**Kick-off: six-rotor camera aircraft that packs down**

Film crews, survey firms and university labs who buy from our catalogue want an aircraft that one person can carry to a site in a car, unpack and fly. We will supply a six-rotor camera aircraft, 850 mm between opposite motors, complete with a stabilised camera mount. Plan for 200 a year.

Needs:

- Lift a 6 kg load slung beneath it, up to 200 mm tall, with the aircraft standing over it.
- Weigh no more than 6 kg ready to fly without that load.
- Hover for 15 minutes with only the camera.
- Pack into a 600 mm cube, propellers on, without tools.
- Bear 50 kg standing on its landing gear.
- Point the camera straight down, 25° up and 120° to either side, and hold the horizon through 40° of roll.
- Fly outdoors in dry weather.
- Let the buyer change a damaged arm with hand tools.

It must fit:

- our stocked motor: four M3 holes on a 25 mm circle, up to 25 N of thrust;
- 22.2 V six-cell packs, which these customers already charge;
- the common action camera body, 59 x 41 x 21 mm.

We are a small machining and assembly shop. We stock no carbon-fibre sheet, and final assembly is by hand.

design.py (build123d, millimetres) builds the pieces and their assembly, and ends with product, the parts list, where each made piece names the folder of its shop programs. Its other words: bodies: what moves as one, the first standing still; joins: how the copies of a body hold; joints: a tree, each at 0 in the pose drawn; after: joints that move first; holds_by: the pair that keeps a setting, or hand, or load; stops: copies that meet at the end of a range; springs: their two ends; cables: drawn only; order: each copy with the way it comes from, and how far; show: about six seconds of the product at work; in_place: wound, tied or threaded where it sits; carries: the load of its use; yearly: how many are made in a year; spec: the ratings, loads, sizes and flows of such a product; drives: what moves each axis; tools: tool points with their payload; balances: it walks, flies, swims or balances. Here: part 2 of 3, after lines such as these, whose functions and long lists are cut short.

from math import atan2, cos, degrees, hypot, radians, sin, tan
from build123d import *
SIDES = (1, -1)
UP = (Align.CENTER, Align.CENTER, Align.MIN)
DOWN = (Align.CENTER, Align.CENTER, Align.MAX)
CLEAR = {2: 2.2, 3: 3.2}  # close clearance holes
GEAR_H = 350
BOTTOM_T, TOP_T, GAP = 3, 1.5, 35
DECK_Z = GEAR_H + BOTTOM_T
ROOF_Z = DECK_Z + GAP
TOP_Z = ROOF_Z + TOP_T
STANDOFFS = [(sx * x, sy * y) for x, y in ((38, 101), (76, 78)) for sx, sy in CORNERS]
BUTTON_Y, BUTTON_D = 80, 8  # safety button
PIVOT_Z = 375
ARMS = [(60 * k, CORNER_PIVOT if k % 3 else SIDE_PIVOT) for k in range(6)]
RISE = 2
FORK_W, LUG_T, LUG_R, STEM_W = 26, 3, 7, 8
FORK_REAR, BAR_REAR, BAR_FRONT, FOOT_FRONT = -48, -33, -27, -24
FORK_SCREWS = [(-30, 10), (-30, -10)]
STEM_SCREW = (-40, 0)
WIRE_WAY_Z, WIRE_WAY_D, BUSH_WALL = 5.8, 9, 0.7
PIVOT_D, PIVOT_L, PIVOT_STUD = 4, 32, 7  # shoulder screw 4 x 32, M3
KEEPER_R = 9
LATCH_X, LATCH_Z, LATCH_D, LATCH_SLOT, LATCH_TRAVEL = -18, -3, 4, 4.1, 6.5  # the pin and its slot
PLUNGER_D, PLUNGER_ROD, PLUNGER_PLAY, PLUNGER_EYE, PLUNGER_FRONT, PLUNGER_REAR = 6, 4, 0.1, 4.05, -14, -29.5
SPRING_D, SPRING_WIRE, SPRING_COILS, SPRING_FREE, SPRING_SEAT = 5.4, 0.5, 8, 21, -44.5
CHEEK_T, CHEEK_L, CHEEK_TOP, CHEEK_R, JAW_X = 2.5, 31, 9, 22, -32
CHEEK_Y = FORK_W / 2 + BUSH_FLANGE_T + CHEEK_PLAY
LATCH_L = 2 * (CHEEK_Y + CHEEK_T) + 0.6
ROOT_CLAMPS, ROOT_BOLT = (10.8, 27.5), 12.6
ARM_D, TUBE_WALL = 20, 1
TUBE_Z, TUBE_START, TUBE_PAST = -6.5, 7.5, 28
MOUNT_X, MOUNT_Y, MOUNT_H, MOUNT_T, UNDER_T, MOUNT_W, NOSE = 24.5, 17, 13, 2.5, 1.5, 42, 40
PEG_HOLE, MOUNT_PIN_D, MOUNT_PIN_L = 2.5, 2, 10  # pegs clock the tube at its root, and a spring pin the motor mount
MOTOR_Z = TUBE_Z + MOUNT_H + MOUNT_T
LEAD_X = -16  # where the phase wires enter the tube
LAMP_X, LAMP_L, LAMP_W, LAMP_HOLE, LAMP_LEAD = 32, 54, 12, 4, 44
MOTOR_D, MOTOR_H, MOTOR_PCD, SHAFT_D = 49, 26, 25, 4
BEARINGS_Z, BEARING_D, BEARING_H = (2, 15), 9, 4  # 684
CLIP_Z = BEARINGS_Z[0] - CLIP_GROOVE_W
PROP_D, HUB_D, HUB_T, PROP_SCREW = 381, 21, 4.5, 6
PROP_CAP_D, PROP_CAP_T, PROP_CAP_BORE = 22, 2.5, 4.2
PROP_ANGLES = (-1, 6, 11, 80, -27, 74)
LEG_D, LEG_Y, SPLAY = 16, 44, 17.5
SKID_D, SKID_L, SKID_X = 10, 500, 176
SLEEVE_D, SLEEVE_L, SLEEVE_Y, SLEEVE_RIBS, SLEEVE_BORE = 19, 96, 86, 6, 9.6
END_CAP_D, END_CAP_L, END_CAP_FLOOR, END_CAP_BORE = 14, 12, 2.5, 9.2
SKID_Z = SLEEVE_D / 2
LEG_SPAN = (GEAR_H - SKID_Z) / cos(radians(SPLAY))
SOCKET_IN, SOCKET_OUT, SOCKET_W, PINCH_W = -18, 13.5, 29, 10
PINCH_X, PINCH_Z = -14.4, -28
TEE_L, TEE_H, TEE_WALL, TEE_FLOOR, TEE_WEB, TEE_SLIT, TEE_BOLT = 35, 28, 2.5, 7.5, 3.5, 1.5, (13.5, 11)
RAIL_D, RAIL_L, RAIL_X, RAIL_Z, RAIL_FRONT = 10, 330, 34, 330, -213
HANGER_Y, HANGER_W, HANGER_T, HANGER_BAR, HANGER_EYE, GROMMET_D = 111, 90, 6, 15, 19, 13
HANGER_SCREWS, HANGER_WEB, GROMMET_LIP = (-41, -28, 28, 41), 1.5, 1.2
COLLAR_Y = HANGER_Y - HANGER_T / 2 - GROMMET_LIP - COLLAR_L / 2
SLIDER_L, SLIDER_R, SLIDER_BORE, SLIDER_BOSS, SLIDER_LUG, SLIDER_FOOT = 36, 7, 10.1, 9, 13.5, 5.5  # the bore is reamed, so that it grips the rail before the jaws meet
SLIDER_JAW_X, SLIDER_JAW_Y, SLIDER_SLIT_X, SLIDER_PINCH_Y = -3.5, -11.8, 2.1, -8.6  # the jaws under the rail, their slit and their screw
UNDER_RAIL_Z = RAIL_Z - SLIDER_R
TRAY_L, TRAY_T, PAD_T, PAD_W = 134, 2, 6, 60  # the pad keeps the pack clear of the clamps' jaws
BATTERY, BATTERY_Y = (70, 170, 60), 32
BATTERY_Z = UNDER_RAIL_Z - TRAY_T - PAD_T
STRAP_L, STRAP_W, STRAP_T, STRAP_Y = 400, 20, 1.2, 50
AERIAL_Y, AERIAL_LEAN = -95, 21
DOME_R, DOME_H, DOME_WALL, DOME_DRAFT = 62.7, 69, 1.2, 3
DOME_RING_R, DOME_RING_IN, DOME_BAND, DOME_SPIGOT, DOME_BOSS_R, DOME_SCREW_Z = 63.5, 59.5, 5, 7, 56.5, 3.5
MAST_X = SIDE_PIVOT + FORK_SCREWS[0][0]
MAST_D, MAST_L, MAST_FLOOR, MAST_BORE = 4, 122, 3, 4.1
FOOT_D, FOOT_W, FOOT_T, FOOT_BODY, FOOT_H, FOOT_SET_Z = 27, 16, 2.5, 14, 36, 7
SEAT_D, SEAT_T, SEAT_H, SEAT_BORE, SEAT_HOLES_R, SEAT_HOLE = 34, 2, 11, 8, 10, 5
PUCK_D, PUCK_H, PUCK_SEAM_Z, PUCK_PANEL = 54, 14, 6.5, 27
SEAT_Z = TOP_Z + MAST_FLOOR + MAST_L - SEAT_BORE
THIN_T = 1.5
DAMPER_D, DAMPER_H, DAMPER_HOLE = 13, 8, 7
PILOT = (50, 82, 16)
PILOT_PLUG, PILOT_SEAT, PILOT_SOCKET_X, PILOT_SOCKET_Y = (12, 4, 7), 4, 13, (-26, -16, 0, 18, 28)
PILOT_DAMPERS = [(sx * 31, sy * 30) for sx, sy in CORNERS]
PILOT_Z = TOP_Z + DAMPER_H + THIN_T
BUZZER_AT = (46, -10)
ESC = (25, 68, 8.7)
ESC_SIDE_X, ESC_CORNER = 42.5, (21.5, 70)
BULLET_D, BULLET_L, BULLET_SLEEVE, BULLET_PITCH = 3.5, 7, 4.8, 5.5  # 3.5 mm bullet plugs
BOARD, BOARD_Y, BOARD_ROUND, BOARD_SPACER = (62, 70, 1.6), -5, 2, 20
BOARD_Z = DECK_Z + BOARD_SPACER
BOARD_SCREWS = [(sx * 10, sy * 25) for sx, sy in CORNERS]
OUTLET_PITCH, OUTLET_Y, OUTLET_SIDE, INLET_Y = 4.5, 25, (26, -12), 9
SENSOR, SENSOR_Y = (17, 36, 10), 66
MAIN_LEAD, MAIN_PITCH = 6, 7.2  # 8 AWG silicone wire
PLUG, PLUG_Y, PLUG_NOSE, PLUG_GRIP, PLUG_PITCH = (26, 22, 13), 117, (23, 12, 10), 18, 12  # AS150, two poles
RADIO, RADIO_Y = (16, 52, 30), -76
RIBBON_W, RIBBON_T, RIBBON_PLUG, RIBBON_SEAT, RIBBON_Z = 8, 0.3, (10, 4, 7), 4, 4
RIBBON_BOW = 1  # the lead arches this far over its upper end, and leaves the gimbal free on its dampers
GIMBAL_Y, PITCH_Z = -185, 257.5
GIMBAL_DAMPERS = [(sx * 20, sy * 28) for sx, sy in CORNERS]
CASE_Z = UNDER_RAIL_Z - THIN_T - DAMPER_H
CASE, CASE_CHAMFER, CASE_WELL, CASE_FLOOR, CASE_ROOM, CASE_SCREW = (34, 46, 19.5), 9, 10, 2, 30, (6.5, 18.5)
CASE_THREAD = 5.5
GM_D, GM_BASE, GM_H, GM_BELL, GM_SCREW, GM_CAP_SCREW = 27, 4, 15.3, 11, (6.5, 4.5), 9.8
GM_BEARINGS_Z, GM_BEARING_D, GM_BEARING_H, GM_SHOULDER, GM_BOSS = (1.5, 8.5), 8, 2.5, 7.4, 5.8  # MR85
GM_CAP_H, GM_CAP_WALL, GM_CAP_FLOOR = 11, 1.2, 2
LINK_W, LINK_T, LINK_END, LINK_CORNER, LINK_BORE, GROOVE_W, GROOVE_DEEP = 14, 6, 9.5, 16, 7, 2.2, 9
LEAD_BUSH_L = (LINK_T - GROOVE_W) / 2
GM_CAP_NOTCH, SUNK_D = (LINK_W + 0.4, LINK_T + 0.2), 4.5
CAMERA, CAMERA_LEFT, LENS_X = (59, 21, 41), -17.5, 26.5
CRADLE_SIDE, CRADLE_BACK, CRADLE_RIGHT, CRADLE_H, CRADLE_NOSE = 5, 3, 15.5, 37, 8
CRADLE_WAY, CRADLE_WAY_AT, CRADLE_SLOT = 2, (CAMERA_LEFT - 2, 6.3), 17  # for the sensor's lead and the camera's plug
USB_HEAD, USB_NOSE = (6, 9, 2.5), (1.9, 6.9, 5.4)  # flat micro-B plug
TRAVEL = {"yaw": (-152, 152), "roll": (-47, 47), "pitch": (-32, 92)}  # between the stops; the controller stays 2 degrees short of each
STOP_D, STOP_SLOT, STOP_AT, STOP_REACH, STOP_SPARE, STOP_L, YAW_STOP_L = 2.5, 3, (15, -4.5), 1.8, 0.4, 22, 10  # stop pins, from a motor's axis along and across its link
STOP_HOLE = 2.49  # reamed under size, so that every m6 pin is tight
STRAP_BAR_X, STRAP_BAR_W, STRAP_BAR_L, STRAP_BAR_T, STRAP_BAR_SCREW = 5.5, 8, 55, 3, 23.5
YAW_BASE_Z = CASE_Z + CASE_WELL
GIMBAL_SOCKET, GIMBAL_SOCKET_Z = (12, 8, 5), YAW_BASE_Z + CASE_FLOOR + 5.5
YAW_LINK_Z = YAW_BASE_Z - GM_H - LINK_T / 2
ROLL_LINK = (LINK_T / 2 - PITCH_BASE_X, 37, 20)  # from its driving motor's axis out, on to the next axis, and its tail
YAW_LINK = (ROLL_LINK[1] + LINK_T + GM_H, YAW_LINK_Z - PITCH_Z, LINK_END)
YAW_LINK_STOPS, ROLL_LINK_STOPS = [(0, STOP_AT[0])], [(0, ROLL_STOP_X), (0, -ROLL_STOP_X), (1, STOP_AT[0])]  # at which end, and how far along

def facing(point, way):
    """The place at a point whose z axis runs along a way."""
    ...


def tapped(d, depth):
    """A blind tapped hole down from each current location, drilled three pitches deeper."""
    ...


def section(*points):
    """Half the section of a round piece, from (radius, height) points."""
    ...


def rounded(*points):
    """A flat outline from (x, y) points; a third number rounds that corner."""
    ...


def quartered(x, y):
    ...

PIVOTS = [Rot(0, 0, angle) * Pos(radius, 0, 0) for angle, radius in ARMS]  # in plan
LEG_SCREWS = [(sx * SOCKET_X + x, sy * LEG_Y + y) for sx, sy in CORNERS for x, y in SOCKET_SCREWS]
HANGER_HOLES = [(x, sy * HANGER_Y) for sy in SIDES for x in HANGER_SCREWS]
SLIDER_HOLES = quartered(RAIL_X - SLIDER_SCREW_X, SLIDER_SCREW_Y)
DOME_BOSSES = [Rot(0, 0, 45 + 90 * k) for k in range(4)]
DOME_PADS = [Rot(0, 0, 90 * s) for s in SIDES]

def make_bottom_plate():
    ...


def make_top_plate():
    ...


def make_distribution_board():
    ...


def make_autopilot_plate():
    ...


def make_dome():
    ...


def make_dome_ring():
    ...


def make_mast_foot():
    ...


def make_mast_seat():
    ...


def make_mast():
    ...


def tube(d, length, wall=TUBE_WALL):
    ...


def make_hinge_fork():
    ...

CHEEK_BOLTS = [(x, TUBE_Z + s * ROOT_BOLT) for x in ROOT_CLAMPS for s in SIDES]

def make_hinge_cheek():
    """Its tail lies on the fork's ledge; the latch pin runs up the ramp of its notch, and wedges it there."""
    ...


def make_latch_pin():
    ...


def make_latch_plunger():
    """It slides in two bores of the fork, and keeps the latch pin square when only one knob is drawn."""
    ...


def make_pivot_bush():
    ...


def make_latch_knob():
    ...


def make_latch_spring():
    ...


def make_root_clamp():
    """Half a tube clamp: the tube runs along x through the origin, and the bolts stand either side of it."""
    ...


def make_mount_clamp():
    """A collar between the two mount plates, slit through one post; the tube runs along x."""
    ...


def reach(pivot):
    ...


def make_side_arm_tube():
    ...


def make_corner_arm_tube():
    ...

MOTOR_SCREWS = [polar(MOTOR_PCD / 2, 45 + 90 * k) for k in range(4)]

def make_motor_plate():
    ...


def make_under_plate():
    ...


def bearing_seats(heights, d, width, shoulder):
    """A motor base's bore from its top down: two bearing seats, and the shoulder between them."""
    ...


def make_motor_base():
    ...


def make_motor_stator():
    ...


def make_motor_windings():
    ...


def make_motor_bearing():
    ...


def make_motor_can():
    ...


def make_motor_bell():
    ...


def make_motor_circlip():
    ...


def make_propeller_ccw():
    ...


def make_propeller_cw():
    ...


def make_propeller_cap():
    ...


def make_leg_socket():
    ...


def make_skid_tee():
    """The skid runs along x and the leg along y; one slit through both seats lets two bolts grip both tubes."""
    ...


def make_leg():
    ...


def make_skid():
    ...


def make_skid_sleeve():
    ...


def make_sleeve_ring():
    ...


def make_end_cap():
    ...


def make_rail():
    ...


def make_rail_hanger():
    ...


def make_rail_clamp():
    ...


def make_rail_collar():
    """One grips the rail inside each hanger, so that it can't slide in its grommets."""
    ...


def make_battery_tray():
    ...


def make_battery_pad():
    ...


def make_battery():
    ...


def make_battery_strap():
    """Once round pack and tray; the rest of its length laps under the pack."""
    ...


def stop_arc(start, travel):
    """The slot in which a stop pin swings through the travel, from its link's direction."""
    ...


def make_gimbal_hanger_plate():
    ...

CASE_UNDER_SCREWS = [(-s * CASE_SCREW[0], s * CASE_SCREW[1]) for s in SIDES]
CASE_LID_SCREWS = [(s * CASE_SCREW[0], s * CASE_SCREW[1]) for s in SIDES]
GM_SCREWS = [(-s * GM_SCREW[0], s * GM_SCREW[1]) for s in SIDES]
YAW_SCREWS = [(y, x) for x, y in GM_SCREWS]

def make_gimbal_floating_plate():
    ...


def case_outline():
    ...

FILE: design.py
def make_gimbal_case():
    with BuildPart() as case:
        extrude(case_outline(), CASE[2], dir=(0, 0, 1))
        Cylinder(GM_D / 2 + 1, CASE_WELL, align=UP, mode=Mode.SUBTRACT)
        with BuildSketch(Plane.XY.offset(CASE_WELL + CASE_FLOOR)):
            RectangleRounded(CASE_ROOM, CASE_ROOM, 6)
        extrude(amount=CASE[2], mode=Mode.SUBTRACT)
        Hole(LINK_BORE / 2)
        with Locations(*YAW_SCREWS):
            Hole(CLEAR[2] / 2)
        with Locations(*[(x, y, CASE[2]) for x, y in CASE_LID_SCREWS], *[facing((x, y, 0), (0, 0, -1)) for x, y in CASE_UNDER_SCREWS]):
            tapped(2, CASE_THREAD)
    return case.part


def make_gimbal_lid():
    outline = case_outline()
    with BuildPart() as lid:
        with BuildSketch():
            add(outline)
            RectangleRounded(14, 10, 1.2, mode=Mode.SUBTRACT)
            with Locations(*CASE_LID_SCREWS):
                Circle(CLEAR[2] / 2, mode=Mode.SUBTRACT)
        extrude(amount=THIN_T)
    return lid.part


def link_band(out, down, tail, width, past):
    """A band along a gimbal link's centre line: out along x, across the corner, then down."""
    def side(h):
        slip, radius = h * tan(radians(22.5)), 8 + h
        return [(-tail, h), (out - LINK_CORNER + slip, h, radius), (out + h, -LINK_CORNER + slip, radius), (out + h, -down - past)]
    return rounded(*side(width / 2), *side(-width / 2)[::-1])


def link_ends(out, down):
    """The middles of a link's two ends, with z along each motor's axis and x toward the corner."""
    return Plane((0, 0, 0), (1, 0, 0), (0, -1, 0)).location, Plane((out, -down, 0), (0, 1, 0), (1, 0, 0)).location


def gimbal_link(out, down, tail, stops):
    with BuildPart() as link:
        extrude(link_band(out, down, tail, LINK_T, LINK_END), LINK_W / 2, both=True)
        chamfer(link.faces().sort_by(Axis.Z)[-1].edges(), 0.3)
        extrude(Pos(0, 0, LINK_W / 2) * link_band(out, down, 0, GROOVE_W, 0), GROOVE_DEEP, dir=(0, 0, -1), mode=Mode.SUBTRACT)  # for the leads
        for end in link_ends(out, down):
            with Locations(end):
                Cylinder(LINK_BORE / 2, LINK_T, mode=Mode.SUBTRACT)
                with Locations(*GM_SCREWS):
                    Cylinder(CLEAR[2] / 2, LINK_T, mode=Mode.SUBTRACT)
        with Locations(*[link_ends(out, down)[k] * Pos(x, STOP_AT[1]) for k, x in stops]):
            Cylinder(STOP_HOLE / 2, LINK_T + 1, mode=Mode.SUBTRACT)
    return link.part


def make_yaw_link():
    return gimbal_link(*YAW_LINK, YAW_LINK_STOPS)


def make_roll_link():
    return gimbal_link(*ROLL_LINK, ROLL_LINK_STOPS)


def make_gimbal_motor_cap():
    with BuildPart() as cap:
        Cylinder(GM_D / 2, GM_CAP_H, align=UP)
        fillet(cap.edges().sort_by(Axis.Z)[-1], GM_CAP_WALL)
        Cylinder(GM_D / 2 - GM_CAP_WALL, GM_CAP_H - GM_CAP_FLOOR, align=UP, mode=Mode.SUBTRACT)
        with Locations((GM_D / 2, 0)):
            Box(10, *GM_CAP_NOTCH, align=UP, mode=Mode.SUBTRACT)
        with Locations(*[(0, s * GM_CAP_SCREW, GM_CAP_H) for s in SIDES]):
            CounterSinkHole(CLEAR[2] / 2, SUNK_D / 2, counter_sink_angle=90)
    return cap.part


def cradle_back():
    """The cradle from the front: a cross, whose upright takes the two clamp screws."""
    left, a, b = CAMERA_LEFT - CRADLE_SIDE, STRAP_BAR_X - STRAP_BAR_W / 2, STRAP_BAR_X + STRAP_BAR_W / 2
    half = [(left, CRADLE_H / 2, 1), (CAMERA_LEFT + 2, CRADLE_H / 2, 4), (a, GM_D / 2, 4.2), (a, STRAP_BAR_L / 2, 3), (b, STRAP_BAR_L / 2, 3), (b, GM_D / 2 + 3, 4.2), (CRADLE_RIGHT, GM_D / 2 - 3, 3)]
    return rounded(*[(x, s * z, r) for s in SIDES for x, z, r in half[::s]])


def cradle_side():
    """The cradle's side wall from the right, which slopes to the motor's height in front."""
    front, back = -CAMERA[1] / 2, CAMERA[1] / 2 + CRADLE_BACK
    return rounded(*[(y, s * z) for s in SIDES for y, z in [(front, GM_D / 2), (front + CRADLE_NOSE, CRADLE_H / 2), (back, CRADLE_H / 2)][::s]][::-1])


def pitch_arc():
    return stop_arc(0, [-angle for angle in TRAVEL["pitch"]])


def make_camera_cradle():
    back = CAMERA[1] / 2
    with BuildPart() as cradle:
        extrude(Pos(0, back + CRADLE_BACK, 0) * (Plane.XZ * cradle_back()), CAMERA[1] + CRADLE_BACK, dir=(0, -1, 0))
        with Locations((CAMERA_LEFT, back, 0)):
            Box(CAMERA[0], 2 * CAMERA[1], 2 * STRAP_BAR_L, align=(Align.MIN, Align.MAX, Align.CENTER), mode=Mode.SUBTRACT)
        with BuildSketch(Plane.YZ.offset(CAMERA_LEFT - CRADLE_SIDE)):
            Rectangle(2 * CRADLE_H, 2 * CRADLE_H, align=(Align.MAX, Align.CENTER))
            add(cradle_side(), mode=Mode.SUBTRACT)
            SlotOverall(CRADLE_SLOT, LINK_BORE, rotation=90)
        extrude(amount=CRADLE_SIDE, mode=Mode.SUBTRACT)
        extrude(Plane.YZ.offset(CAMERA_LEFT - CRADLE_SIDE) * pitch_arc(), STOP_REACH + STOP_SPARE, dir=(1, 0, 0), mode=Mode.SUBTRACT)  # its ends stop the pitch
        with Locations(Plane.YZ.offset(CAMERA_LEFT)):
            with Locations(*GM_SCREWS):
                CounterSinkHole(CLEAR[2] / 2, SUNK_D / 2, CRADLE_SIDE + 1, 90)
        with Locations(facing((CRADLE_WAY_AT[0], 0, CRADLE_WAY_AT[1]), (0, 1, 0))):
            Cylinder(CRADLE_WAY / 2, CAMERA[1], align=UP, mode=Mode.SUBTRACT)
        with Locations(*[facing((STRAP_BAR_X, back, s * STRAP_BAR_SCREW), (0, 1, 0)) for s in SIDES]):
            Cylinder(1.5, CRADLE_BACK, align=UP, mode=Mode.SUBTRACT)  # M3
    return cradle.part


def make_camera_bar():
    with BuildPart() as bar:
        with BuildSketch():
            RectangleRounded(STRAP_BAR_W, STRAP_BAR_L + 1, 2)
            with Locations(*[(0, s * STRAP_BAR_SCREW) for s in SIDES]):
                Circle(CLEAR[3] / 2, mode=Mode.SUBTRACT)
        extrude(amount=STRAP_BAR_T)
    return bar.part


# Gimbal motor, bought: its mounting face on z = 0, and a hollow shaft

def make_gimbal_motor_base():
    bore = bearing_seats(GM_BEARINGS_Z, GM_BEARING_D, GM_BEARING_H, GM_SHOULDER)
    with BuildPart() as base:
        revolve(section((GM_D / 2, 0), (GM_D / 2, GM_BASE), (5, GM_BASE), (5, GM_BEARINGS_Z[1] + GM_BEARING_H), *bore), Axis.Z)
        with Locations(*quartered(*GM_SCREW), (0, GM_CAP_SCREW), (0, -GM_CAP_SCREW)):
            Hole(1)
    return base.part


def make_gimbal_motor_windings():
    with BuildPart() as coils:
        with BuildSketch(Plane.XY.offset(GM_BASE + 0.6)):
            Circle(10.5)
            Circle(5, mode=Mode.SUBTRACT)
            with PolarLocations(9, 12):
                Rectangle(5, 0.8, mode=Mode.SUBTRACT)
        extrude(amount=6)
    return coils.part


def make_gimbal_motor_bearing():
    return tube(GM_BEARING_D, GM_BEARING_H, 1.48)


def make_gimbal_motor_bell():
    skirt, floor, seat = GM_H - GM_BELL, GM_H - 4.2, GM_BEARINGS_Z[1] + GM_BEARING_H
    with BuildPart() as bell:
        revolve(section((1.9, 0.6), (3.2, 0.6), (3.2, 1.4), (2.5, 1.4), (2.5, seat), (GM_BOSS / 2, seat), (GM_BOSS / 2, floor), (10.9, floor), (10.9, skirt), (GM_D / 2, skirt),
                        (GM_D / 2, GM_H - 0.8), (GM_D / 2 - 0.8, GM_H), (1.9, GM_H)), Axis.Z)
        with Locations(*[(x, y, GM_H) for x, y in quartered(*GM_SCREW)]):
            Cylinder(1, 4.2, align=DOWN, mode=Mode.SUBTRACT)
    return bell.part


# Other bought units

def make_camera():
    """An action camera, about the middle of its left side; it looks along -y."""
    front = Plane.XZ.offset(CAMERA[1] / 2)
    lens, buttons = LENS_X - CAMERA_LEFT, 12.5
    with BuildPart() as camera:
        Box(*CAMERA, align=(Align.MIN, Align.CENTER, Align.CENTER))
        fillet(camera.edges(), 1.5)
        with BuildSketch(front):
            with Locations((lens, 1)):
                RectangleRounded(24, 24, 6)
        extrude(amount=1.5)
        with Locations(front * Pos(lens, 1)):
            Cone(10, 9, 5, align=UP)
            with Locations((0, 0, 5)):
                Cylinder(6, 1.5, align=DOWN, mode=Mode.SUBTRACT)
        with Locations(front * Pos(buttons, 2), front * Pos(buttons, -11), Pos(buttons, -2, CAMERA[2] / 2)):
            Cylinder(4.6, 0.5, align=DOWN, mode=Mode.SUBTRACT)  # a seam round each button
            Cylinder(4, 1.6)
        with Locations(Plane.YZ):
            Box(*USB_NOSE, align=UP, mode=Mode.SUBTRACT)  # micro-B socket
    return camera.part


def make_camera_plug():
    with BuildPart() as plug:
        Box(USB_NOSE[0] + 0.04, USB_NOSE[1] + 0.04, USB_NOSE[2], align=UP)
        Box(*USB_HEAD, align=DOWN)
        fillet(plug.edges().filter_by(Axis.Z).group_by(Axis.Z)[0], 1.5)
    return plug.part


def make_camera_lens():
    with BuildPart() as lens:
        Cylinder(6, 1.2, align=UP)
        fillet(lens.edges().sort_by(Axis.Z)[-1], 0.8)
    return lens.part


def make_gimbal_controller():
    with BuildPart() as board:
        with BuildSketch(Plane.XY.offset(4.5)):
            RectangleRounded(CASE_ROOM - 2, CASE_ROOM - 2, 5.5)
        extrude(amount=1)
        with Locations(*quartered(10, 10)):
            Cylinder(1.5, 4.5, align=UP)
        with Locations((0, -9, 5.5), (-9, 8, 5.5), (0, 9, 5.5), (9, 8, 5.5)):
            Box(6, 6, 1.2, align=UP)  # processor and three motor drivers
    return board.part


def block(size, radius):
    with BuildPart() as unit:
        Box(*size, align=UP)
        fillet(unit.edges().filter_by(Axis.Z), radius)
    return unit.part


def make_gimbal_socket():
    with BuildPart() as socket:
        add(block(GIMBAL_SOCKET, 0.5))
        with Locations((0, 0, GIMBAL_SOCKET[2] - RIBBON_SEAT)):
            Box(*RIBBON_PLUG, align=UP, mode=Mode.SUBTRACT)
    return socket.part


def make_inertial_sensor():
    return block((10, 10, 2), 1)


BULLETS = [facing((s * BULLET_PITCH, ESC[1] / 2, ESC[2] / 2), (0, 1, 0)) for s in (-1, 0, 1)]  # a controller's three sockets


def make_speed_controller():
    with BuildPart() as esc:
        Box(*ESC, align=UP)
        fillet(esc.edges().filter_by(Axis.Y), 2)
        with Locations(*BULLETS):
            Cylinder(BULLET_D / 2, BULLET_L, align=DOWN, mode=Mode.SUBTRACT)
    return esc.part


def make_phase_plug():
    with BuildPart() as plug:
        Cylinder(BULLET_D / 2 + 0.02, BULLET_L, align=DOWN)
        Cylinder(BULLET_SLEEVE / 2, BULLET_L, align=UP)
    return plug.part


def make_current_sensor():
    return block(SENSOR, 2)


def plug_nose(tight=0):
    """The keyed nose of the battery's plug, which ends at the socket's mouth."""
    w, deep, h = PLUG_NOSE[0] + tight, PLUG_NOSE[1], PLUG_NOSE[2] + tight
    key = rounded((-w / 2, -h / 2), (w / 2 - 2, -h / 2), (w / 2, 2 - h / 2), (w / 2, h / 2 - 2), (w / 2 - 2, h / 2), (-w / 2, h / 2))
    with BuildPart() as nose:
        extrude(Pos(0, PLUG[1] / 2, PLUG[2] / 2) * (Plane.XZ * key), deep, dir=(0, -1, 0))
    return nose.part


def make_battery_socket():
    with BuildPart() as socket:
        add(block(PLUG, 1))
        add(plug_nose(), mode=Mode.SUBTRACT)
    return socket.part


def make_battery_plug():
    with BuildPart() as plug:
        with Locations((0, (PLUG[1] + PLUG_GRIP) / 2)):
            add(block((PLUG[0], PLUG_GRIP, PLUG[2]), 1))
        add(plug_nose(0.04))
    return plug.part


def make_air_unit():
    with BuildPart() as radio:
        add(block(RADIO, 2))
        with Locations(*[(s * RADIO[0] / 2, 0, z) for s in SIDES for z in (20, 23, 26)]):
            Box(2, RADIO[1] - 10, 1.5, mode=Mode.SUBTRACT)  # cooling ribs
        with Locations(Plane.XZ.offset(RADIO[1] / 2 - RIBBON_SEAT).location * Pos(0, RIBBON_Z)):
            Box(*RIBBON_PLUG, align=UP, mode=Mode.SUBTRACT)
    return radio.part


def make_autopilot():
    with BuildPart() as pilot:
        add(block(PILOT, 6))
        fillet(pilot.edges().group_by(Axis.Z)[-1], 2)
        with Locations(*[(s * PILOT_SOCKET_X, y, PILOT[2] - PILOT_SEAT) for s in SIDES for y in PILOT_SOCKET_Y]):
            Box(*PILOT_PLUG, align=UP, mode=Mode.SUBTRACT)  # keyed sockets
    return pilot.part


def make_autopilot_plug():
    with BuildPart() as plug:
        Box(PILOT_PLUG[0] + 0.04, PILOT_PLUG[1] + 0.04, PILOT_PLUG[2], align=UP)
    return plug.part


def make_buzzer():
    with BuildPart() as buzzer:
        Cylinder(9, 6, align=UP)
        with Locations((0, 0, 6)):
            Hole(1.2, 2)
    return buzzer.part


def make_safety_button():
    with BuildPart() as button:
        revolve(section((0, -9), (BUTTON_D / 2, -9), (BUTTON_D / 2, 0), (5.5, 0), (5.5, 1.5), (3, 1.5), (3, 3.5), (0, 3.5)), Axis.Z)
    return button.part


def make_button_nut():
    with BuildPart() as nut:
        with BuildSketch():
            RegularPolygon(5, 6, major_radius=False)
            Circle(BUTTON_D / 2, mode=Mode.SUBTRACT)
        extrude(amount=2)
    return nut.part


def make_satellite_receiver():
    r = PUCK_D / 2
    with BuildPart() as puck:
        with BuildSketch(Plane.XZ):
            with BuildLine():
                Polyline((SEAT_D / 2 - 2, PUCK_H), (0, PUCK_H), (0, 0), (SEAT_D / 2, 0))
                Spline((SEAT_D / 2, 0), (r - 3, 2.3), (r, PUCK_SEAM_Z), (r - 4, 11.3), (SEAT_D / 2 - 2, PUCK_H), tangents=((1, 0.1), (-1, 0.1)))
            make_face()
            with Locations((r, PUCK_SEAM_Z)):
                Rectangle(1, 0.5, mode=Mode.SUBTRACT)  # the seam of its two shells
            with Locations((0, PUCK_H)):
                Rectangle(PUCK_PANEL, 0.8, mode=Mode.SUBTRACT)  # sunk panel
        revolve(axis=Axis.Z)
    return puck.part


def make_aerial():
    """A sleeve dipole on a ring that slides onto a rail; the rail runs along y."""
    with BuildPart() as aerial:
        Cylinder(RAIL_D / 2 + 1.2, 5, rotation=(90, 0, 0))
        revolve(section((0, 0), (0.8, 0), (0.8, -17), (2.2, -21), (2.2, -50), (1.2, -54), (0, -54)), Axis.Z)
        Cylinder(RAIL_D / 2 - 0.15, 6, rotation=(90, 0, 0), mode=Mode.SUBTRACT)
    return aerial.part


def make_lamp_bar():
    """It lies under a tube whose axis is x."""
    with BuildPart() as lamp:
        with BuildSketch(Plane.YZ):
            with Locations((0, -ARM_D / 2 - 0.5)):
                RectangleRounded(LAMP_W, 7, 1.5)
            Circle(ARM_D / 2 + 0.03, mode=Mode.SUBTRACT)
        extrude(amount=LAMP_L)
        with Locations((LAMP_LEAD, 0, -ARM_D / 2 - 0.5)):
            Cylinder(LAMP_HOLE / 2 - 0.05, TUBE_WALL + 1, align=UP)  # a spigot guards the leads in the tube's wall
            Cylinder(LAMP_HOLE / 2 - 0.7, TUBE_WALL + 1, align=UP, mode=Mode.SUBTRACT)
    return lamp.part


RIBBON_PLUGS = [Pos(0, GIMBAL_Y, GIMBAL_SOCKET_Z + GIMBAL_SOCKET[2] - RIBBON_SEAT),
                Plane.XZ.offset(RADIO[1] / 2 - RIBBON_SEAT - RADIO_Y).location * Pos(0, DECK_Z + RIBBON_Z)]
RIBBON_START = (RIBBON_PLUGS[0] * Pos(0, RIBBON_PLUG[1] / 2, RIBBON_PLUG[2] - 1)).position
RIBBON_END = (RIBBON_PLUGS[1] * Pos(0, 0, RIBBON_PLUG[2])).position


def make_ribbon_plug():
    with BuildPart() as plug:
        Box(RIBBON_PLUG[0] + 0.04, RIBBON_PLUG[1] + 0.04, RIBBON_PLUG[2], align=UP)
    return plug.part


def make_ribbon_lead():
    """The flat lead from the gimbal to the air unit, from the gimbal's end."""
    _, y, z = RIBBON_END - RIBBON_START
    with BuildPart() as ribbon:
        with BuildSketch(Plane.YZ):
            with BuildLine():
                lower, upper = [Spline((0, t), (y / 2, z + RIBBON_BOW + t), (y, z + t), tangents=((1, 0.8), (1, 0))) for t in (0, RIBBON_T)]
                Line(lower @ 0, upper @ 0)
                Line(lower @ 1, upper @ 1)
            make_face()
        extrude(amount=RIBBON_W / 2, both=True)
    return ribbon.part


def make_damper():
    """A hollow rubber ball; the lower plate's upper face is z = 0."""
    neck, lip, top = DAMPER_HOLE / 2, 5, DAMPER_H + THIN_T
    with BuildPart() as ball:
        with BuildSketch(Plane.XZ):
            with BuildLine():
                Polyline((lip, 0), (neck, 0), (neck, -THIN_T), (lip, -THIN_T), (lip - 0.6, -THIN_T - 1.5), (2.2, -THIN_T - 1.5), (2.2, 1.5))
                ThreePointArc((2.2, 1.5), (DAMPER_D / 2 - 2, DAMPER_H / 2), (2.2, DAMPER_H - 1.5))
                Polyline((2.2, DAMPER_H - 1.5), (2.2, top + 1.5), (lip - 0.6, top + 1.5), (lip, top), (neck, top), (neck, DAMPER_H), (lip, DAMPER_H))
                ThreePointArc((lip, DAMPER_H), (DAMPER_D / 2, DAMPER_H / 2), (lip, 0))
            make_face()
        revolve(axis=Axis.Z)
    return ball.part


def make_grommet():
    bore, groove, lip, top = RAIL_D / 2 - 0.2, GROMMET_D / 2, GROMMET_D / 2 + 1.5, HANGER_T + GROMMET_LIP
    with BuildPart() as grommet:
        revolve(section((bore, -GROMMET_LIP), (lip - 0.5, -GROMMET_LIP), (lip, 0), (groove, 0), (groove, HANGER_T), (lip, HANGER_T), (lip - 0.5, top), (bore, top)), Axis.Z)
    return grommet.part


def make_cable_bush():
    r, length = WIRE_WAY_D / 2, BAR_FRONT - BAR_REAR
    with BuildPart() as bush:
        revolve(section((r - BUSH_WALL, -length), (r + 0.1, -length), (r + 0.1, 0), (r + 0.9, 0), (r + 0.9, 0.8), (r - BUSH_WALL, 0.8)), Axis.Z)
    return bush.part


def make_lead_bush():
    return tube(LINK_BORE + 0.2, LEAD_BUSH_L, 0.65)


# Standard parts

def screw(d, length, head, key, key_depth):
    """A screw from the (radius, height) points of its head, with a hexagon socket."""
    top = max(z for _, z in head)
    with BuildPart() as piece:
        revolve(section((0, -length), (0.38 * d, -length), (d / 2, 0.12 * d - length), *head, (0, top)), Axis.Z)
        with BuildSketch(Plane.XY.offset(top)):
            RegularPolygon(key / 2, 6, major_radius=False)
        extrude(amount=-key_depth, mode=Mode.SUBTRACT)
    return piece.part


def button_screw(length):  # ISO 7380, M3
    return screw(3, length, [(1.5, 0), (2.85, 0), (2.85, 0.25), (2.6, 0.66), (1.9, 1.3), (1.2, 1.65)], 2, 1.05)


def cap_screw(d, length):  # ISO 4762
    r, key = {2: (1.9, 1.5), 3: (2.75, 2.5)}[d]
    return screw(d, length, [(d / 2, 0), (r, 0), (r, 0.9 * d), (r - 0.08 * d, d)], key, 0.55 * d)


def make_pivot_bolt():
    """Its ground shoulder carries both cheeks and runs in both bushes."""
    r, end = PIVOT_D / 2 - 0.01, -PIVOT_L
    return screw(3, PIVOT_L + PIVOT_STUD, [(1.5, end), (r - 0.2, end), (r, end + 0.2), (r, 0), (3.5, 0), (3.5, 2.6), (3.1, 3)], 2, 1.5)


def dowel(length):  # ISO 2338, m6
    with BuildPart() as pin:
        Cylinder(STOP_D / 2 + 0.005, length, align=UP)
        chamfer(pin.edges().filter_by(GeomType.CIRCLE), STOP_D / 10)
    return pin.part


def make_mount_pin():  # ISO 8752
    with BuildPart() as pin:
        Cylinder(MOUNT_PIN_D / 2 + 0.02, MOUNT_PIN_L, align=UP)
        chamfer(pin.edges().filter_by(GeomType.CIRCLE), 0.2)
        Hole(MOUNT_PIN_D / 2 - 0.4)
        Box(MOUNT_PIN_D, 0.3, MOUNT_PIN_L, align=(Align.MIN, Align.CENTER, Align.MIN), mode=Mode.SUBTRACT)
    return pin.part


def sunk_screw(length):  # ISO 10642, M2
    return screw(2, length, [(1, -1.24), (2.24, 0)], 1.3, 0.88)


def tapping_screw(d, length):
    r, h = {2.2: (2.1, 1.83), 2.9: (2.75, 2.41)}[d]
    with BuildPart() as piece:
        revolve(section((0, -length), (0.1 * d, -length), (d / 2, 0.8 * d - length), (d / 2, 0), (r, 0), (r, 0.58 * h), (0.66 * r, h), (0, h)), Axis.Z)
        with Locations(Pos(0, 0, h), Pos(0, 0, h) * Rot(0, 0, 90)):
            Box(d, 0.2 * d, h / 2, align=DOWN, mode=Mode.SUBTRACT)
    return piece.part


def lock_nut():  # ISO 10511, M3
    with BuildPart() as nut:
        with BuildSketch():
            RegularPolygon(2.75, 6, major_radius=False)
        extrude(amount=2.4)
        with Locations((0, 0, 2.4)):
            Cone(2.6, 2.2, 1.6, align=UP)
        Hole(1.5)
    return nut.part


THUMB_L, THUMB_HEAD = 28, 4


def make_thumb_screw():
    with BuildPart() as piece:
        revolve(section((0, -THUMB_L), (1.5, -THUMB_L), (1.5, 0), (3.2, 0), (3.2, THUMB_HEAD - 0.5), (2.7, THUMB_HEAD), (0, THUMB_HEAD)), Axis.Z)
        with PolarLocations(3.35, 12):
            Cylinder(0.4, THUMB_HEAD, align=UP, mode=Mode.SUBTRACT)
    return piece.part


# Where everything stands

def down(x, y, z):
    return Pos(x, y, z) * Rot(180, 0, 0)


def across(x, y, z, side):
    """A place on a face that looks along +y or -y."""
    return facing((x, side * y, z), (0, side, 0))


HINGES = [pivot * Pos(0, 0, PIVOT_Z) for pivot in PIVOTS]
ROOTS = [hinge * Rot(0, -RISE, 0) for hinge in HINGES]
TIPS = [root * Pos(reach(pivot), 0, TUBE_Z) for root, (_, pivot) in zip(ROOTS, ARMS)]
MOTORS = [tip * Pos(0, 0, MOTOR_Z - TUBE_Z) for tip in TIPS]
BELLS = [motor * Rot(0, 0, parked - angle) for motor, parked, (angle, _) in zip(MOTORS, PROP_ANGLES, ARMS)]
TUBES = [root * Plane((TUBE_START, 0, TUBE_Z), (0, 0, 1), (1, 0, 0)).location for root in ROOTS]
FRONT_ARMS = (4, 5)
CHEEK_OUT = CHEEK_Y + CHEEK_T
ESCS = [Pos(ESC_SIDE_X, 0), Pos(*ESC_CORNER), Pos(-ESC_CORNER[0], ESC_CORNER[1])]
ESCS = [Rot(0, 0, turn) * Pos(0, 0, DECK_Z) * esc for turn in (0, 180) for esc in ESCS]
GEAR = [Rot(0, 0, turn) * Pos(SKID_X, 0, SKID_Z) * Rot(0, -SPLAY, 0) for turn in (0, 180)]  # z up the legs, y along the skid
LEGS = [gear * Pos(0, s * LEG_Y, 0) for gear in GEAR for s in SIDES]
SOCKETS = [leg * Pos(0, 0, LEG_SPAN) for leg in LEGS]
TEES = [leg * Plane.YZ.location for leg in LEGS]
HANGERS = [Plane((0, s * (HANGER_Y + HANGER_T / 2), RAIL_Z), (s, 0, 0), (0, -s, 0)).location for s in SIDES]
SLIDERS, COLLARS = [[Plane((s * RAIL_X, y, RAIL_Z), (s, 0, 0), (0, -s, 0)).location for y in rows for s in SIDES] for rows in ((BATTERY_Y, GIMBAL_Y), (COLLAR_Y, -COLLAR_Y))]
PINCH = facing((SLIDER_BOSS, SLIDER_PINCH_Y, 0), (1, 0, 0))
PILOT_PORTS = {name: (s * PILOT_SOCKET_X, PILOT_SOCKET_Y[row]) for name, s, row in (
    ("power", -1, 4), ("button", 1, 4), ("loom", -1, 3), ("right receiver", 1, 2), ("left receiver", -1, 2), ("buzzer", 1, 1), ("air unit", -1, 0))}
PILOT_PLUG_Z = PILOT_Z + PILOT[2] - PILOT_SEAT
MASTS = [Rot(0, 0, turn) * Pos(MAST_X, 0, 0) for turn in (0, 180)]
GIMBAL = Pos(0, GIMBAL_Y, 0)
HEAD = GIMBAL * Pos(0, 0, PITCH_Z)
YAW_ARM = GIMBAL * Plane((0, 0, YAW_LINK_Z), (0, 1, 0), (1, 0, 0)).location
ROLL_ARM = HEAD * Plane((0, ROLL_LINK[1], 0), (-1, 0, 0), (0, 0, -1)).location
LINK_ENDS = [arm * end for arm, size in ((YAW_ARM, YAW_LINK), (ROLL_ARM, ROLL_LINK)) for end in link_ends(*size[:2])]
GIMBAL_MOTORS = [GIMBAL * Pos(0, 0, YAW_BASE_Z) * Rot(180, 0, 90), *[end * down(0, 0, -LINK_T / 2) for end in LINK_ENDS[1::2]]]
GIMBAL_BELLS = [motor * Rot(0, 0, turn) for motor, turn in zip(GIMBAL_MOTORS, (0, 90, 0))]
GIMBAL_CAPS = [end * Pos(0, 0, -LINK_T / 2) for end in LINK_ENDS[1::2]]
LEAD_BUSHES = [GIMBAL * Pos(0, 0, YAW_BASE_Z), *[end * Pos(0, 0, -LINK_T / 2) for end in LINK_ENDS]]
STOP_PINS = [LINK_ENDS[2 + k] * Pos(x, STOP_AT[1], -LINK_T / 2 - GM_H - STOP_REACH) for k, x in ROLL_LINK_STOPS]
LID_Z = CASE_Z + CASE[2]


if __name__ == "__main__":
    m3x6, m3x8, m3x10, m3x12, m3x16 = [button_screw(length) for length in (6, 8, 10, 12, 16)]
    nut = lock_nut()

    def copies(piece, places):
        return [place * piece for place in places]

    assembly = Compound(children=[
        Pos(0, 0, GEAR_H) * make_bottom_plate(),  # Bottom plate-1
        Pos(0, 0, ROOF_Z) * make_top_plate(),  # Top plate-1
        *copies(tube(6, GAP, 1.5), [Pos(*p, DECK_Z) for p in STANDOFFS]),  # Standoff
        *copies(m3x8, [down(*p, GEAR_H) for p in STANDOFFS]),  # Standoff lower screw
        *copies(m3x8, [Pos(*p, TOP_Z) for p in STANDOFFS]),  # Standoff upper screw
        *copies(make_hinge_fork(), HINGES),  # Hinge fork
        *copies(m3x10, [pivot * down(*p, GEAR_H) for pivot in PIVOTS for p in (*FORK_SCREWS, STEM_SCREW)]),  # Fork lower screw
        *copies(m3x8, [pivot * Pos(*p, TOP_Z) for k, pivot in enumerate(PIVOTS) if k % 3 for p in FORK_SCREWS]),  # Fork upper screw
        *copies(make_cable_bush(), [hinge * facing((BAR_FRONT, 0, WIRE_WAY_Z), (1, 0, 0)) for hinge in HINGES] + [tip * Pos(LEAD_X, 0, ARM_D / 2) for tip in TIPS]),  # Cable bush
        *copies(make_latch_spring(), [hinge * facing((SPRING_SEAT, 0, LATCH_Z), (1, 0, 0)) for hinge in HINGES]),  # Latch spring

        *copies(make_latch_plunger(), [hinge * Plane((LATCH_X, 0, LATCH_Z), (0, 0, 1), (1, 0, 0)).location for hinge in HINGES]),  # Latch plunger
        *copies(make_latch_pin(), [hinge * across(LATCH_X, 0, LATCH_Z, 1) for hinge in HINGES]),  # Latch pin
        *copies(make_latch_knob(), [hinge * across(LATCH_X, LATCH_L / 2, LATCH_Z, s) for hinge in HINGES for s in SIDES]),  # Latch knob
        *copies(make_hinge_cheek(), [root * Plane.XZ.offset(y).location for root in ROOTS for y in (-CHEEK_OUT, CHEEK_Y)]),  # Hinge cheek
        *copies(make_pivot_bush(), [hinge * across(0, FORK_W / 2, 0, s) for hinge in HINGES for s in SIDES]),  # Pivot bush
        *copies(make_pivot_bolt(), [root * across(0, CHEEK_OUT, 0, -1) for root in ROOTS]),  # Pivot bolt
        *copies(nut, [root * across(0, CHEEK_OUT, 0, 1) for root in ROOTS]),  # Pivot nut
        *copies(m3x6, [root * across(0, CHEEK_OUT, -KEEPER_R, s) for root in ROOTS for s in SIDES]),  # Keeper screw
        *copies(make_root_clamp(), [root * Pos(x, 0, TUBE_Z) * Rot(-90 * s, 0, 0) for root in ROOTS for x in ROOT_CLAMPS for s in SIDES]),  # Root clamp
        *copies(cap_screw(3, 40), [root * across(x, CHEEK_OUT, z, -1) for root in ROOTS for x, z in CHEEK_BOLTS]),  # Root bolt
        *copies(nut, [root * across(x, CHEEK_OUT, z, 1) for root in ROOTS for x, z in CHEEK_BOLTS]),  # Root nut
        *copies(make_side_arm_tube(), TUBES[::3]),  # Side arm tube
        *copies(make_corner_arm_tube(), [place for k, place in enumerate(TUBES) if k % 3]),  # Corner arm tube
        *copies(make_lamp_bar(), [ROOTS[k] * Pos(LAMP_X, 0, TUBE_Z) for k in FRONT_ARMS]),  # Lamp bar
        *copies(make_mount_clamp(), [tip * Pos(s * MOUNT_X, 0) for tip in TIPS for s in SIDES]),  # Mount clamp
        *copies(make_mount_pin(), [tip * Pos(-MOUNT_X, 0, -MOUNT_H) for tip in TIPS]),  # Mount pin
        *copies(make_motor_plate(), [tip * Pos(0, 0, MOUNT_H) for tip in TIPS]),  # Motor plate
        *copies(make_under_plate(), [tip * down(0, 0, -MOUNT_H) for tip in TIPS]),  # Under plate
        *copies(cap_screw(3, 35), [motor * Pos(*p) for motor in MOTORS for p in quartered(MOUNT_X, MOUNT_Y)]),  # Mount bolt
        *copies(nut, [tip * down(*p, -MOUNT_H - UNDER_T) for tip in TIPS for p in quartered(MOUNT_X, MOUNT_Y)]),  # Mount nut
        *copies(m3x6, [motor * down(*p, -MOUNT_T) for motor in MOTORS for p in MOTOR_SCREWS]),  # Motor screw
        *copies(make_motor_base(), MOTORS),  # Motor base
        *copies(make_motor_stator(), MOTORS),  # Motor stator
        *copies(make_motor_windings(), MOTORS),  # Motor windings
        *copies(make_motor_bearing(), [motor * Pos(0, 0, z) for motor in MOTORS for z in BEARINGS_Z]),  # Motor bearing
        *copies(make_motor_bell(), BELLS),  # Motor bell
        *copies(make_motor_can(), BELLS),  # Motor can
        *copies(make_motor_circlip(), [bell * Pos(0, 0, CLIP_Z) for bell in BELLS]),  # Motor circlip
        *copies(make_propeller_ccw(), [bell * Pos(0, 0, MOTOR_H) for bell in BELLS[::2]]),  # Propeller ccw
        *copies(make_propeller_cw(), [bell * Pos(0, 0, MOTOR_H) for bell in BELLS[1::2]]),  # Propeller cw
        *copies(make_propeller_cap(), [bell * Pos(0, 0, MOTOR_H + HUB_T) for bell in BELLS]),  # Propeller cap
        *copies(m3x12, [bell * Pos(s * PROP_SCREW, 0, MOTOR_H + HUB_T + PROP_CAP_T) for bell in BELLS for s in SIDES]),  # Propeller screw
        *copies(make_leg_socket(), SOCKETS),  # Leg socket
        *copies(m3x8, [Pos(*p, DECK_Z) for p in LEG_SCREWS]),  # Socket screw
        *copies(m3x16, [socket * across(PINCH_X, PINCH_W / 2, PINCH_Z, SIDES[k % 2]) for k, socket in enumerate(SOCKETS)]),  # Pinch bolt
        *copies(nut, [socket * across(PINCH_X, PINCH_W / 2, PINCH_Z, -SIDES[k % 2]) for k, socket in enumerate(SOCKETS)]),  # Pinch nut
        *copies(make_leg(), [leg * Pos(0, 0, TEE_FLOOR) for leg in LEGS]),  # Leg
        *copies(make_skid_tee(), TEES),  # Skid tee
        *copies(m3x12, [tee * Pos(s * TEE_BOLT[0], TEE_BOLT[1], TEE_WEB) for tee in TEES for s in SIDES]),  # Tee bolt
        *copies(nut, [tee * down(s * TEE_BOLT[0], TEE_BOLT[1], -TEE_WEB) for tee in TEES for s in SIDES]),  # Tee nut
        *copies(make_skid(), [gear * across(0, -SKID_L / 2, 0, 1) for gear in GEAR]),  # Skid
        *copies(make_skid_sleeve(), [gear * across(0, SLEEVE_Y, 0, s) for gear in GEAR for s in SIDES]),  # Skid sleeve
        *copies(make_sleeve_ring(), [gear * across(0, SLEEVE_Y + SLEEVE_L, 0, s) for gear in GEAR for s in SIDES]),  # Sleeve ring
        *copies(make_end_cap(), [gear * across(0, SKID_L / 2 - END_CAP_L + END_CAP_FLOOR, 0, s) for gear in GEAR for s in SIDES]
                + [across(s * RAIL_X, -RAIL_FRONT - END_CAP_L + END_CAP_FLOOR, RAIL_Z, -1) for s in SIDES]),  # End cap
        *copies(make_rail_hanger(), HANGERS),  # Rail hanger
        *copies(m3x10, [Pos(*p, DECK_Z) for p in HANGER_HOLES]),  # Hanger screw
        *copies(make_grommet(), [hanger * Pos(s * RAIL_X, 0) for hanger in HANGERS for s in SIDES]),  # Grommet
        *copies(make_rail(), [across(s * RAIL_X, RAIL_FRONT, RAIL_Z, 1) for s in SIDES]),  # Rail
        *copies(make_rail_clamp(), SLIDERS),  # Rail clamp
        *copies(cap_screw(3, 12), [slider * PINCH for slider in SLIDERS]),  # Rail screw
        *copies(make_rail_collar(), COLLARS),  # Rail collar
        *copies(cap_screw(3, 12), [collar * PINCH for collar in COLLARS]),  # Collar screw
        Pos(0, BATTERY_Y, UNDER_RAIL_Z - TRAY_T) * make_battery_tray(),  # Battery tray-1
        *copies(m3x8, [down(x, BATTERY_Y + y, UNDER_RAIL_Z - TRAY_T) for x, y in SLIDER_HOLES]),  # Tray screw
        Pos(0, BATTERY_Y, BATTERY_Z) * make_battery_pad(),  # Battery pad-1
        Pos(0, BATTERY_Y, BATTERY_Z) * make_battery(),  # Battery-1
        *copies(make_battery_strap(), [Pos(0, BATTERY_Y + s * STRAP_Y, UNDER_RAIL_Z) for s in SIDES]),  # Battery strap
        *copies(make_aerial(), [Pos(s * RAIL_X, AERIAL_Y, RAIL_Z) * Rot(0, AERIAL_LEAN, 0) for s in SIDES]),  # Aerial
        *copies(make_speed_controller(), ESCS),  # Speed controller
        *copies(make_phase_plug(), [esc * bullet for esc in ESCS for bullet in BULLETS]),  # Phase plug
        Pos(0, 0, BOARD_Z) * make_distribution_board(),  # Distribution board-1
        *copies(tube(6, BOARD_SPACER, 1.5), [Pos(*p, DECK_Z) for p in BOARD_SCREWS]),  # Board spacer
        *copies(m3x10, [down(*p, GEAR_H) for p in BOARD_SCREWS]),  # Spacer screw
        *copies(m3x8, [Pos(*p, BOARD_Z + BOARD[2]) for p in BOARD_SCREWS]),  # Board screw
        Pos(0, SENSOR_Y, DECK_Z) * make_current_sensor(),  # Current sensor-1
        Pos(0, PLUG_Y, DECK_Z) * make_battery_socket(),  # Battery socket-1
        Pos(0, PLUG_Y, DECK_Z) * make_battery_plug(),  # Battery plug-1
        Pos(0, RADIO_Y, DECK_Z) * make_air_unit(),  # Air unit-1
        *copies(make_damper(), [Pos(*p, TOP_Z) for p in PILOT_DAMPERS] + [GIMBAL * Pos(*p, CASE_Z) for p in GIMBAL_DAMPERS]),  # Damper
        Pos(0, 0, PILOT_Z - THIN_T) * make_autopilot_plate(),  # Autopilot plate-1
        Pos(0, 0, PILOT_Z) * make_autopilot(),  # Autopilot-1
        *copies(make_autopilot_plug(), [Pos(*p, PILOT_PLUG_Z) for p in PILOT_PORTS.values()]),  # Autopilot plug
        Pos(*BUZZER_AT, TOP_Z) * make_buzzer(),  # Buzzer-1
        Pos(0, BUTTON_Y, TOP_Z) * make_safety_button(),  # Safety button-1
        down(0, BUTTON_Y, ROOF_Z) * make_button_nut(),  # Button nut-1
        Pos(0, 0, TOP_Z) * make_dome_ring(),  # Dome ring-1
        *copies(tapping_screw(2.9, 9.5), [boss * down(DOME_BOSS_R, 0, ROOF_Z) for boss in DOME_BOSSES]),  # Ring screw
        Pos(0, 0, TOP_Z + DOME_BAND) * make_dome(),  # Dome-1
        *copies(tapping_screw(2.2, 6.5), [pad * facing((DOME_R + 0.3, 0, TOP_Z + DOME_BAND + DOME_SCREW_Z), (1, 0, 0)) for pad in DOME_PADS]),  # Dome screw
        *copies(make_mast_foot(), [mast * Pos(0, 0, TOP_Z) for mast in MASTS]),  # Mast foot
        *copies(m3x10, [mast * Pos(0, y, TOP_Z + FOOT_T) for mast in MASTS for _, y in FORK_SCREWS]),  # Foot screw
        *copies(make_mast(), [mast * Pos(0, 0, TOP_Z + MAST_FLOOR) for mast in MASTS]),  # Mast
        *copies(cap_screw(3, 12), [mast * facing((MAST_D / 2 + 12, 0, TOP_Z + FOOT_SET_Z), (1, 0, 0)) for mast in MASTS]),  # Mast screw
        *copies(make_mast_seat(), [mast * Pos(0, 0, SEAT_Z) for mast in MASTS]),  # Mast seat
        *copies(make_satellite_receiver(), [mast * Pos(0, 0, SEAT_Z + SEAT_H) for mast in MASTS]),  # Satellite receiver
        GIMBAL * Pos(0, 0, UNDER_RAIL_Z - THIN_T) * make_gimbal_hanger_plate(),  # Gimbal hanger plate-1
        *copies(m3x6, [GIMBAL * down(*p, UNDER_RAIL_Z - THIN_T) for p in SLIDER_HOLES]),  # Gimbal plate screw
        GIMBAL * Pos(0, 0, CASE_Z - THIN_T) * make_gimbal_floating_plate(),  # Gimbal floating plate-1
        GIMBAL * Pos(0, 0, CASE_Z) * make_gimbal_case(),  # Gimbal case-1
        *copies(cap_screw(2, 6), [GIMBAL * down(*p, CASE_Z - THIN_T) for p in CASE_UNDER_SCREWS]),  # Case screw
        GIMBAL * Pos(0, 0, LID_Z) * make_gimbal_lid(),  # Gimbal lid-1
        *copies(cap_screw(2, 6), [GIMBAL * Pos(*p, LID_Z + THIN_T) for p in CASE_LID_SCREWS]),  # Lid screw
        GIMBAL * Pos(0, 0, YAW_BASE_Z + CASE_FLOOR) * make_gimbal_controller(),  # Gimbal controller-1
        GIMBAL * Pos(0, 0, GIMBAL_SOCKET_Z) * make_gimbal_socket(),  # Gimbal socket-1
        *copies(make_ribbon_plug(), RIBBON_PLUGS),  # Ribbon plug
        Pos(RIBBON_START) * make_ribbon_lead(),  # Ribbon lead-1
        *copies(cap_screw(2, 5), [GIMBAL * Pos(*p, YAW_BASE_Z + CASE_FLOOR) for p in YAW_SCREWS]),  # Yaw motor screw
        *copies(make_gimbal_motor_base(), GIMBAL_MOTORS),  # Gimbal motor base
        *copies(make_gimbal_motor_windings(), GIMBAL_MOTORS),  # Gimbal motor windings
        *copies(make_gimbal_motor_bearing(), [motor * Pos(0, 0, z) for motor in GIMBAL_MOTORS for z in GM_BEARINGS_Z]),  # Gimbal motor bearing
        *copies(make_gimbal_motor_bell(), GIMBAL_BELLS),  # Gimbal motor bell
        YAW_ARM * make_yaw_link(),  # Yaw link-1
        ROLL_ARM * make_roll_link(),  # Roll link-1
        *copies(cap_screw(2, 10), [end * Pos(*p, LINK_T / 2) for end in LINK_ENDS for p in GM_SCREWS]),  # Link screw
        LINK_ENDS[0] * Pos(*STOP_AT, YAW_LINK_Z - CASE_Z + 0.3) * dowel(YAW_STOP_L),  # Yaw stop pin-1
        *copies(dowel(STOP_L), STOP_PINS),  # Stop pin
        *copies(make_lead_bush(), LEAD_BUSHES),  # Lead bush
        *copies(make_gimbal_motor_cap(), GIMBAL_CAPS),  # Gimbal motor cap
        *copies(sunk_screw(14), [cap * Pos(0, s * GM_CAP_SCREW, GM_CAP_H) for cap in GIMBAL_CAPS for s in SIDES]),  # Cap screw
        HEAD * make_camera_cradle(),  # Camera cradle-1
        *copies(sunk_screw(8), [HEAD * Plane.YZ.offset(CAMERA_LEFT).location * Pos(*p) for p in GM_SCREWS]),  # Cradle screw
        HEAD * across(CAMERA_LEFT + 12, CAMERA[1] / 2 + CRADLE_BACK, 0, 1) * make_inertial_sensor(),  # Inertial sensor-1
        HEAD * Pos(CAMERA_LEFT, 0, 0) * make_camera(),  # Camera-1
        HEAD * Plane.YZ.offset(CAMERA_LEFT).location * make_camera_plug(),  # Camera plug-1
        HEAD * across(LENS_X, CAMERA[1] / 2 + 3.5, 1, -1) * make_camera_lens(),  # Camera lens-1
        HEAD * Plane.XZ.offset(CAMERA[1] / 2).location * Pos(STRAP_BAR_X, 0) * make_camera_bar(),  # Camera bar-1
        HEAD * across(STRAP_BAR_X, CAMERA[1] / 2 + STRAP_BAR_T, STRAP_BAR_SCREW, -1) * make_thumb_screw(),  # Thumb screw-1
        HEAD * across(STRAP_BAR_X, CAMERA[1] / 2 + STRAP_BAR_T, -STRAP_BAR_SCREW, -1) * make_thumb_screw(),  # Lower thumb screw-1
    ])


def named(piece, count=1, share=0):
    """The names of that many copies of a piece; share counts such sets from 0."""
    return [f"{piece}-{share * count + n + 1}" for n in range(count)]


def at(place, x=0, y=0, z=0):
    return tuple(round(v, 3) for v in (place * Pos(x, y, z)).position)


def along(place, x=0, y=0, z=0):
    return tuple(round(v, 6) for v in (place * Pos(x, y, z)).position - place.position)


def arm_tube_name(k):
    return f"Corner arm tube-{k - k // 3}" if k % 3 else f"Side arm tube-{k // 3 + 1}"


def propeller_name(k):
    return f"Propeller {'cw' if k % 2 else 'ccw'}-{k // 2 + 1}"


def sets(share, **counts):
    return [name for piece, count in counts.items() for name in named(piece.replace("_", " "), count, share)]


def motor_fixed(k):
    return sets(k, Motor_base=1, Motor_stator=1, Motor_windings=1, Motor_bearing=2)


def motor_turning(k):
    return sets(k, Motor_bell=1, Motor_can=1, Motor_circlip=1)


def gimbal_fixed(k):
    return sets(k, Gimbal_motor_base=1, Gimbal_motor_windings=1, Gimbal_motor_bearing=2)


def lamp_on(k):
    return named("Lamp bar", 1, FRONT_ARMS.index(k)) if k in FRONT_ARMS else []


def put(names, way=None, travel=20):
    names = [names] if isinstance(names, str) else names
    return {"put": names, "from": way, "travel": travel} if way else {"put": names}


ABOVE, BELOW, FRONT, REAR, RIGHT, LEFT = (0, 0, 1), (0, 0, -1), (0, -1, 0), (0, 1, 0), (1, 0, 0), (-1, 0, 0)


def arm_steps(k):
    root, outward = ROOTS[k], along(HINGES[k], x=1)
    top, under, left, right = along(root, z=1), along(root, z=-1), along(root, y=1), along(root, y=-1)
    mounts, roots, cheeks = named("Mount clamp", 2, k), named("Root clamp", 4, k), named("Hinge cheek", 2, k)
    bushes, keepers, knobs = named("Pivot bush", 2, k), named("Keeper screw", 2, k), named("Latch knob", 2, k)
    return [
        {"group": f"motor {k + 1}", "steps": [put(named("Motor plate", 1, k)), put(motor_fixed(k) + motor_turning(k), top), put(named("Motor screw", 4, k), under)]},
        {"group": f"arm {k + 1}", "steps": [
            put(arm_tube_name(k)), put(mounts[1], along(root, x=1), 60), put(named("Cable bush", 1, 6 + k), top), put(mounts[0], along(root, x=1)),
            put(named("Mount pin", 1, k), under), put(f"@motor {k + 1}", top), put(named("Under plate", 1, k), under),
            put(named("Mount bolt", 4, k), top, 40), put(named("Mount nut", 4, k), under),
            put(roots[::2], left), put(roots[1::2], right), put(cheeks[0], left), put(cheeks[1], right),
            put(named("Root bolt", 4, k), right, 45), put(named("Root nut", 4, k), left), *[put(lamp, under) for lamp in lamp_on(k)]]},
        put(sets(k, Latch_spring=1, Cable_bush=1), outward, 60), put(named("Latch plunger", 1, k), outward, 60),
        put(named("Latch pin", 1, k), left if k in (0, 2, 3, 5) else right, 38), put(bushes[0], left, 8), put(bushes[1], right, 8),  # the plunger is pushed home while the pin goes in
        put(f"@arm {k + 1}", outward, 50), put(named("Pivot bolt", 1, k), right, 42), put(named("Pivot nut", 1, k), left, 8),
        put(keepers[0], left, 8), put(keepers[1], right, 8), put(knobs[0], left, 6), put(knobs[1], right, 6),
        put(named("Phase plug", 3, k), along(ESCS[k], y=1), 8)]


def gear_steps(k):
    gear = GEAR[k]
    out, inward, ahead, back = along(gear, x=1), along(gear, x=-1), along(gear, y=1), along(gear, y=-1)
    ends = [put(name, way, travel) for piece, travel in (("Skid sleeve", 170), ("Sleeve ring", 75), ("End cap", 15)) for name, way in zip(named(piece, 2, k), (ahead, back))]
    tees, bolts, nuts = named("Skid tee", 2, k), named("Pinch bolt", 2, k), named("Pinch nut", 2, k)
    return [
        {"group": f"gear {k + 1}", "steps": [put(named("Skid", 1, k)), put(tees[0], ahead, 230), put(tees[1], back, 230), put(named("Leg", 2, k), along(gear, z=1), 25),
                                             put(named("Tee bolt", 4, k), out), put(named("Tee nut", 4, k), inward), *ends]},
        put(f"@gear {k + 1}", along(gear, z=-1), 35), put(bolts[0], ahead), put(bolts[1], back), put(nuts[0], back, 8), put(nuts[1], ahead, 8)]


def radial_steps(piece, places, travel):
    return [put(name, along(place, x=1), travel) for name, place in zip(named(piece, len(places)), places)]


def lead(d, finish, *corners, bend=3.3):
    """A cable through (body, point) corners, each rounded to a little over three diameters."""
    points = [Vector(p) for _, p in corners]
    ways = [(b - a).normalized() for a, b in zip(points, points[1:])]
    through = [(corners[0][0], points[0], ways[0])]
    for (body, _), point, before, after in zip(corners[1:], points[1:], ways, ways[1:]):
        run = bend * d * tan(radians(before.get_angle(after) / 2))
        through += [(body, point - before * run, before), (body, point + after * run, after)] if run > 0.5 else [(body, point, after)]
    through.append((corners[-1][0], points[-1], ways[-1]))
    return {"d": d, "finish": finish, "through": [[body, [round(v, 2) for v in p], [round(v, 3) for v in way]] for body, p, way in through]}


def on(body, *points, place=Location()):
    return [(body, at(place, *p)) for p in points]


ESC_Z, WIRE_Z, BOARD_TOP = DECK_Z + ESC[2] / 2, PIVOT_Z + WIRE_WAY_Z, BOARD_Z + BOARD[2]
TWIN = ((1, "red rubber"), (-1, "black rubber"))


def main_leads(pole, finish):
    """From the battery to its plug, and from the socket through the sensor to the board."""
    wide, close, high, low = pole * PLUG_PITCH / 2, pole * MAIN_PITCH / 2, DECK_Z + PLUG[2] / 2, DECK_Z + MAIN_LEAD / 2 + 0.1
    grip, inlet = PLUG_Y + PLUG[1] / 2 + PLUG_GRIP, pole * OUTLET_PITCH
    runs = [[(wide, BATTERY_Y + BATTERY[1] / 2, BATTERY_Z - 14), (wide, grip + 22, BATTERY_Z - 14), (wide, grip + 22, high), (wide, grip, high)],
            [(wide, PLUG_Y - PLUG[1] / 2, high), (close, SENSOR_Y + SENSOR[1] / 2, DECK_Z + SENSOR[2] / 2)],
            [(close, SENSOR_Y - SENSOR[1] / 2, low), (close, INLET_Y + 2, low), (inlet, INLET_Y, BOARD_Z)]]
    return [lead(MAIN_LEAD, finish, *on("frame", *run), bend=3.1) for run in runs]


def wire_drop(k, side, lower=0):
    """Through the fork, over the latch and under the pivot into the tube."""
    return on("frame", (PLUNGER_FRONT + 1 - lower / 2, side, WIRE_WAY_Z - lower), place=HINGES[k]) + on(f"arm {k + 1}", (-2 - lower / 2, side, TUBE_Z - lower), place=ROOTS[k])
